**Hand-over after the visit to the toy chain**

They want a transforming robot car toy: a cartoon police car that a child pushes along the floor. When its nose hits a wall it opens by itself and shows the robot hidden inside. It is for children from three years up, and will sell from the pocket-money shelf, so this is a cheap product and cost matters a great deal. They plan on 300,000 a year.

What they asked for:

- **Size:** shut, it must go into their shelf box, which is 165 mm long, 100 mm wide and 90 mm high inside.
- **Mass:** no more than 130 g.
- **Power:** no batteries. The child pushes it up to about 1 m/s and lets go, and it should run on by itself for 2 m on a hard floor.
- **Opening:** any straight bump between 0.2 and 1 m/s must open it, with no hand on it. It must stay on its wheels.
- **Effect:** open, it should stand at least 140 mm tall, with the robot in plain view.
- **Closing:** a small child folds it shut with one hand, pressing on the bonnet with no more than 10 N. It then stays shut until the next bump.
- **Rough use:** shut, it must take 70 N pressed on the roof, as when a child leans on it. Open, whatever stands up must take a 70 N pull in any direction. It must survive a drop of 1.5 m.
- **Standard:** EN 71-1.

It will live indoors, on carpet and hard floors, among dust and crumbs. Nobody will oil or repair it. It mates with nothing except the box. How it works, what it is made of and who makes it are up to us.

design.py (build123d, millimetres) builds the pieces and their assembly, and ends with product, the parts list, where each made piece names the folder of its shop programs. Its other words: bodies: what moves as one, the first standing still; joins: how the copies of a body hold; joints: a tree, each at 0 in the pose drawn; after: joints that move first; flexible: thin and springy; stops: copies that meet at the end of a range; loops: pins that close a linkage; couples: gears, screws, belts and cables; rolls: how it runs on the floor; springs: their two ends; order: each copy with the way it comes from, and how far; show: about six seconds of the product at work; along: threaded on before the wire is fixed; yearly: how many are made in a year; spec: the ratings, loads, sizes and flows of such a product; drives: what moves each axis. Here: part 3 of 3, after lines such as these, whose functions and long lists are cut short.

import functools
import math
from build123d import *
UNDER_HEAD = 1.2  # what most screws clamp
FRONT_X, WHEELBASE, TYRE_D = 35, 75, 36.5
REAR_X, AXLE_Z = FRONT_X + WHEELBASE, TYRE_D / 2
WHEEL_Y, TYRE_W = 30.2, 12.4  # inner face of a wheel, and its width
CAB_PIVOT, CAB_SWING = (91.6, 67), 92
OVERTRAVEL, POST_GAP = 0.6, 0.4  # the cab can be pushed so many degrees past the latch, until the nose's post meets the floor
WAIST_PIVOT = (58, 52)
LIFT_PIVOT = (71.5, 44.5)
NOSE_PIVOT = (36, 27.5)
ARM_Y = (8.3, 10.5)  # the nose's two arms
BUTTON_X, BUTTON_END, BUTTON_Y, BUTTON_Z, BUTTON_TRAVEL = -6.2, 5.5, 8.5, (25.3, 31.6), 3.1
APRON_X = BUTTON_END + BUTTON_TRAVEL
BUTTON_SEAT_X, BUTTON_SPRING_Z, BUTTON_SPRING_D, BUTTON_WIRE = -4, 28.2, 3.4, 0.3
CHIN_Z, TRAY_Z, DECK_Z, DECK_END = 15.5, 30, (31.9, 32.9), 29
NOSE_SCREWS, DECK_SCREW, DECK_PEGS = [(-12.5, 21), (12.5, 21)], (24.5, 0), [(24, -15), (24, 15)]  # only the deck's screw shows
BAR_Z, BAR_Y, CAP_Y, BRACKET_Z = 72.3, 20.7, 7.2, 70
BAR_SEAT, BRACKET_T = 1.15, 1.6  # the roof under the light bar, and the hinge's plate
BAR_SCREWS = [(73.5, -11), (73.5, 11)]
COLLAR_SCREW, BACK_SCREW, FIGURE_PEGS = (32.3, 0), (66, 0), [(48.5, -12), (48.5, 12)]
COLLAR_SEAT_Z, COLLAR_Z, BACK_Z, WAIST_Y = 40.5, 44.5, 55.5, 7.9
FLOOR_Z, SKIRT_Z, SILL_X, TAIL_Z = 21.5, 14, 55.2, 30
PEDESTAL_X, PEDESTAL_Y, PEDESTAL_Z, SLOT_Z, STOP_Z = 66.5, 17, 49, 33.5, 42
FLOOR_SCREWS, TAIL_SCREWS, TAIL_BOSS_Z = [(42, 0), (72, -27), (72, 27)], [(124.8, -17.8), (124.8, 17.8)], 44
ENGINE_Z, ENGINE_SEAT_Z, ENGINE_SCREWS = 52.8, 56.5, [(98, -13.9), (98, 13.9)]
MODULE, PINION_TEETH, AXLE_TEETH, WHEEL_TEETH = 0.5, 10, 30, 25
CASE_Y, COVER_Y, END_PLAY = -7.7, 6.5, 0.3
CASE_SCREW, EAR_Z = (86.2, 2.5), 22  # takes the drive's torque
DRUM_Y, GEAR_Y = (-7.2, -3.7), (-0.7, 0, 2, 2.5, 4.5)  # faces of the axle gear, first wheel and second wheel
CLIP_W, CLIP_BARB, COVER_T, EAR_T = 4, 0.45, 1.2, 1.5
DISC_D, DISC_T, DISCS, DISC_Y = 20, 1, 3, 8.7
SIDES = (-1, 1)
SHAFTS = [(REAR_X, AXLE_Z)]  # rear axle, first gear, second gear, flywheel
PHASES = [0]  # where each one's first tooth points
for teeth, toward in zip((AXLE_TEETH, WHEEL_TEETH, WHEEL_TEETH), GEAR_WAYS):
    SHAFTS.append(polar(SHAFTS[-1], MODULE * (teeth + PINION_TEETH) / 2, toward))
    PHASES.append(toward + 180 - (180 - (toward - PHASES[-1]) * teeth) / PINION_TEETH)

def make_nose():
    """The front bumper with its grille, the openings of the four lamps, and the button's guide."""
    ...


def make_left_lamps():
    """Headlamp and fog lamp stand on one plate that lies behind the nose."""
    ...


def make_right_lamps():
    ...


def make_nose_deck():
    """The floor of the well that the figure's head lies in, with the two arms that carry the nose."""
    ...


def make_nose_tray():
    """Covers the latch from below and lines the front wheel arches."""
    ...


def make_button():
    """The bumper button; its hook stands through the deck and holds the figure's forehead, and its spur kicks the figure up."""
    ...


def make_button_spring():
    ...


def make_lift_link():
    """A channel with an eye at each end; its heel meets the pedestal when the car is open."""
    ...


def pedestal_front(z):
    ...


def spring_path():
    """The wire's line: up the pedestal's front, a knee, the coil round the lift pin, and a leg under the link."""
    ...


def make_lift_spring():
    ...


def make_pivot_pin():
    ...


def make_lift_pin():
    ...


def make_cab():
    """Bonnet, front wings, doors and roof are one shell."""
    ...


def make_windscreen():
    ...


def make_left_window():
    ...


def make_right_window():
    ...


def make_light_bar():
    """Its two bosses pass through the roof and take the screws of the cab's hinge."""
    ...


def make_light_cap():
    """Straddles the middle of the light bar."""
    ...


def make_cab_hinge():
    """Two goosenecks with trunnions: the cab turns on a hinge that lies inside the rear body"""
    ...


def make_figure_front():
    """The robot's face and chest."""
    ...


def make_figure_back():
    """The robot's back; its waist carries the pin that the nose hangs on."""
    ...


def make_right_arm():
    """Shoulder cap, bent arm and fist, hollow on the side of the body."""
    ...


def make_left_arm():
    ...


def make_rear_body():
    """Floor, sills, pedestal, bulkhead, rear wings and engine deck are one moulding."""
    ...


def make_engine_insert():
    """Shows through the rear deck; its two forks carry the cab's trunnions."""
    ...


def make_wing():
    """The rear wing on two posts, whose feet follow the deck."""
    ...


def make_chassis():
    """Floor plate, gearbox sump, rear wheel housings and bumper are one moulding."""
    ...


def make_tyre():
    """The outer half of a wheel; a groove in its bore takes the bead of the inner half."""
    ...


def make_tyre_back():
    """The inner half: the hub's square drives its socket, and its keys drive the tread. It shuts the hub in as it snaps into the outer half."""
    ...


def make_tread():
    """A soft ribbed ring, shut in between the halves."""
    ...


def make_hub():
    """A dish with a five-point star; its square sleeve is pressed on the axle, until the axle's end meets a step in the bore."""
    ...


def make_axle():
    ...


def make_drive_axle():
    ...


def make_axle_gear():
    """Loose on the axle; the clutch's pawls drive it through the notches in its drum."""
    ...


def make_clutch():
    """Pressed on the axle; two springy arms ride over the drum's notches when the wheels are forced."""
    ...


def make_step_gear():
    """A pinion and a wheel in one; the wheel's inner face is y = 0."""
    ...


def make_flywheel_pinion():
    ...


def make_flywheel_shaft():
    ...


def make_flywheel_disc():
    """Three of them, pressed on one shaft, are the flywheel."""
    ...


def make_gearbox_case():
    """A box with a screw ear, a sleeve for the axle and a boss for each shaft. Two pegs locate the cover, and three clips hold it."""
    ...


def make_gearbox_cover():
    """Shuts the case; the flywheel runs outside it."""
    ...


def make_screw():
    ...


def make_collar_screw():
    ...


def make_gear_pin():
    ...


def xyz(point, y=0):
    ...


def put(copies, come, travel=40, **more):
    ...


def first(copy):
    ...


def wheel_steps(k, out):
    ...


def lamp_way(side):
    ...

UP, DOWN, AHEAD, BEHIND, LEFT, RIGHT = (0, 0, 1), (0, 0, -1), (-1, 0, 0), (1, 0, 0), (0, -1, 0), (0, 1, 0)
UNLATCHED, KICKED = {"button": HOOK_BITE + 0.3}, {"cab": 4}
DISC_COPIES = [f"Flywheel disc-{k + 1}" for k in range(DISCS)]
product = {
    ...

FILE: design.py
    "stops": [
        {"joint": "button", "at": 0, "between": ["Button-1", "Nose deck-1"]},
        {"joint": "button", "at": BUTTON_TRAVEL, "between": ["Button-1", "Nose tray-1"]},
        {"joint": "cab", "at": -OVERTRAVEL, "between": ["Nose tray-1", "Rear body-1"]},
        {"joint": "cab", "at": CAB_SWING, "between": ["Lift link-1", "Rear body-1"]},
    ],
    "couples": [
        {"follows": "first gear", "drive": "rear axle", "ratio": -AXLE_TEETH / PINION_TEETH, "between": ["Step gear-1", "Axle gear-1"]},
        {"follows": "second gear", "drive": "first gear", "ratio": -WHEEL_TEETH / PINION_TEETH, "between": ["Step gear-2", "Step gear-1"]},
        {"follows": "flywheel", "drive": "second gear", "ratio": -WHEEL_TEETH / PINION_TEETH, "between": ["Flywheel pinion-1", "Step gear-2"]},
    ],
    "rolls": {"along": [-1, 0, 0], "wheels": [["front axle", "Tread-1"], ["rear axle", "Tread-3"]]},
    "springs": [
        {"copy": "Lift spring-1", "from": ["frame", list(spring_path() @ 0)], "to": ["link", list(spring_path() @ 1)]},
        {"copy": "Button spring-1", "from": ["button", [BUTTON_SEAT_X, 0, BUTTON_SPRING_Z]], "to": ["nose", [APRON_X, 0, BUTTON_SPRING_Z]]},
    ],
    "order": [
        {"group": "shell", "steps": [first("Nose-1"), {"put": ["Left lamps-1"], "path": [[3 * v for v in lamp_way(-1)], [40, 0, 0]]},
                                     {"put": ["Right lamps-1"], "path": [[3 * v for v in lamp_way(1)], [40, 0, 0]]}]},
        {"group": "figure", "steps": [first("Figure front-1"), put("Figure back-1", UP)]},
        {"group": "beacon", "steps": [first("Light bar-1"), put("Light cap-1", UP)]},
        {"group": "roof", "steps": [first("Cab-1"), put("Windscreen-1", DOWN, 60), {"put": ["Left window-1"], "path": [[0, 10, 0], [0, 0, -60]]},
                                    {"put": ["Right window-1"], "path": [[0, -10, 0], [0, 0, -60]]},
                                    put("@beacon", UP), put("Cab hinge-1", DOWN, 60), put("Screw-4, Screw-5", DOWN, 60)]},
        {"group": "front", "steps": [first("Nose tray-1"), put("Button spring-1", AHEAD), put("Button-1", AHEAD),
                                     {"put": ["Nose deck-1"], "path": [[0, 0, 1.95], [-1.5, 0, 0], [0, 0, 40]]}, put("Screw-3", UP),
                                     put("@shell", AHEAD), put("Screw-1, Screw-2", BEHIND, 70),
                                     put("@figure", UP, aside={"Button-1": [UNLATCHED["button"], 0, 0]}),
                                     put("Pivot pin-2", LEFT, 60), put("Left arm-1", LEFT), put("Right arm-1", RIGHT), put("@roof", UP, 70),
                                     put("Collar screw-1, Screw-6", DOWN, 60)]},
        {"group": "flywheel", "steps": [first("Flywheel shaft-1"), *(put(name, LEFT) for name in DISC_COPIES), put("Gearbox cover-1", LEFT),
                                        put("Flywheel pinion-1", LEFT)]},
        {"group": "driven axle", "steps": [first("Drive axle-1"), put("Clutch-1", LEFT, 50), put("Axle gear-1", RIGHT, 60)]},
        {"group": "gearbox", "steps": [first("Gearbox case-1"), put("Gear pin-1, Gear pin-2", RIGHT), put("@driven axle", RIGHT, 70),
                                       put("Step gear-1", RIGHT), put("Step gear-2", RIGHT), put("@flywheel", RIGHT, 60)]},
        {"group": "underframe", "steps": [first("Chassis-1"), put("@gearbox", UP, 60), put("Screw-9", UP, 60)]},
        *(wheel_steps(k, out) for k, out in enumerate((LEFT, RIGHT, LEFT, RIGHT), 1)),
        first("Rear body-1"), put("Wing-1", UP), put("Lift spring-1", UP), put("Lift link-1", UP), put("Lift pin-1", LEFT, 60),
        put("@front", AHEAD, 100), put("Engine insert-1", DOWN, 70), put("Screw-7, Screw-8", DOWN, 60), put("Pivot pin-1", LEFT, 60),
        put("@underframe", DOWN, 60), put("Screw-10, Screw-11, Screw-12, Screw-13, Screw-14", DOWN, 60), put("Axle-1", LEFT, 80),
        *(put(f"@wheel {k}", out) for k, out in enumerate((LEFT, RIGHT, LEFT, RIGHT), 1)),
    ],
    "show": [
        {"move": {"roll": 120}, "seconds": 1.6},
        {"move": UNLATCHED, "seconds": 0.15},
        {"move": {"button": BUTTON_TRAVEL, **KICKED}, "seconds": 0.15},
        {"move": {"cab": CAB_SWING}, "seconds": 0.8},
        {"move": {"button": 0}, "seconds": 0.2},
        {"move": {"roll": 0}, "seconds": 1.6},
        {"move": UNLATCHED, "seconds": 0.2},
        {"move": {"cab": 0}, "seconds": 1.2},
        {"move": {"button": 0}, "seconds": 0.3},
    ],
    "spec": {"size": [148, 89, 80], "grams": 117, "use": "toy", "drop_mm": 1500},
}

if __name__ == "__main__":
    screw, pivot_pin, step_gear, gear_pin, disc = make_screw(), make_pivot_pin(), make_step_gear(), make_gear_pin(), make_flywheel_disc()
    hub, tyre, tyre_back, tread = make_hub(), make_tyre(), make_tyre_back(), make_tread()
    head_left, head_right, head_down, head_back = Rot(90, 0, 0), Rot(-90, 0, 0), Rot(180, 0, 0), Rot(0, 90, 0)
    wheels = [Pos(x, side * WHEEL_Y, AXLE_Z) * Rot(-90 * side, 0, 0) * Rot(0, 0, turn) for x, turn in ((FRONT_X, 0), (REAR_X, 22.5))
              for side in SIDES]
    shaft = [Pos(x, 0, z) * Rot(0, -phase, 0) for (x, z), phase in zip(SHAFTS, PHASES)]
    disc_face = DISC_Y + DISCS * DISC_T
    assembly = Compound(children=[
        Location() * make_rear_body(),  # Rear body-1
        Location() * make_chassis(),  # Chassis-1
        Location() * make_engine_insert(),  # Engine insert-1
        Location() * make_wing(),  # Wing-1
        Location() * make_cab(),  # Cab-1
        Location() * make_windscreen(),  # Windscreen-1
        Location() * make_left_window(),  # Left window-1
        Location() * make_right_window(),  # Right window-1
        Location() * make_light_bar(),  # Light bar-1
        Location() * make_light_cap(),  # Light cap-1
        Location() * make_cab_hinge(),  # Cab hinge-1
        Location() * make_figure_front(),  # Figure front-1
        Location() * make_figure_back(),  # Figure back-1
        Location() * make_left_arm(),  # Left arm-1

        Location() * make_right_arm(),  # Right arm-1
        Location() * make_nose(),  # Nose-1
        Location() * make_left_lamps(),  # Left lamps-1
        Location() * make_right_lamps(),  # Right lamps-1
        Location() * make_nose_deck(),  # Nose deck-1
        Location() * make_nose_tray(),  # Nose tray-1
        Location() * make_button(),  # Button-1
        Pos(BUTTON_SEAT_X, 0, BUTTON_SPRING_Z) * head_back * make_button_spring(),  # Button spring-1
        Location() * make_lift_link(),  # Lift link-1
        Location() * make_lift_spring(),  # Lift spring-1
        Pos(*xyz(LIFT_PIVOT, pedestal_front(LIFT_PIVOT[1] - 2) - PEDESTAL_X - PEDESTAL_Y)) * head_left * make_lift_pin(),  # Lift pin-1
        *[Pos(*xyz(at, -ARM_Y[1])) * head_left * pivot_pin for at in (NOSE_PIVOT, WAIST_PIVOT)],  # Pivot pin
        Pos(FRONT_X, 0, AXLE_Z) * head_left * make_axle(),  # Axle-1
        Pos(REAR_X, 0, AXLE_Z) * head_left * make_drive_axle(),  # Drive axle-1
        *[place * hub for place in wheels],  # Hub
        *[place * tyre for place in wheels],  # Tyre
        *[place * tyre_back for place in wheels],  # Tyre back
        *[place * tread for place in wheels],  # Tread
        Location() * make_gearbox_case(),  # Gearbox case-1
        Location() * make_gearbox_cover(),  # Gearbox cover-1
        shaft[0] * make_clutch(),  # Clutch-1
        shaft[0] * make_axle_gear(),  # Axle gear-1
        *[shaft[k] * Pos(0, y, 0) * step_gear for k, y in ((1, GEAR_Y[1]), (2, GEAR_Y[3]))],  # Step gear
        *[Pos(*xyz(at, CASE_Y)) * head_right * gear_pin for at in SHAFTS[1:3]],  # Gear pin
        shaft[3] * make_flywheel_pinion(),  # Flywheel pinion-1
        Pos(*xyz(SHAFTS[3], disc_face)) * head_right * make_flywheel_shaft(),  # Flywheel shaft-1
        *[Pos(*xyz(SHAFTS[3], disc_face - k * DISC_T)) * head_left * disc for k in range(DISCS)],  # Flywheel disc
        *[Pos(APRON_X + UNDER_HEAD, *at) * head_back * screw for at in NOSE_SCREWS],  # Screw
        Pos(*DECK_SCREW, TRAY_Z + UNDER_HEAD) * screw,  # Screw
        *[Pos(*at, BRACKET_Z - BRACKET_T) * head_down * screw for at in BAR_SCREWS],  # Screw
        Pos(*BACK_SCREW, BACK_Z - UNDER_HEAD) * head_down * screw,  # Screw
        *[Pos(*at, ENGINE_SEAT_Z - UNDER_HEAD) * head_down * screw for at in ENGINE_SCREWS],  # Screw
        Pos(*CASE_SCREW, EAR_Z + EAR_T) * screw,  # Screw
        *[Pos(*at, SKIRT_Z + 1.3 - UNDER_HEAD) * head_down * screw for at in FLOOR_SCREWS],  # Screw
        *[Pos(*at, TAIL_BOSS_Z - UNDER_HEAD) * head_down * screw for at in TAIL_SCREWS],  # Screw
        Pos(*COLLAR_SCREW, COLLAR_SEAT_Z) * head_down * make_collar_screw(),  # Collar screw-1
    ])
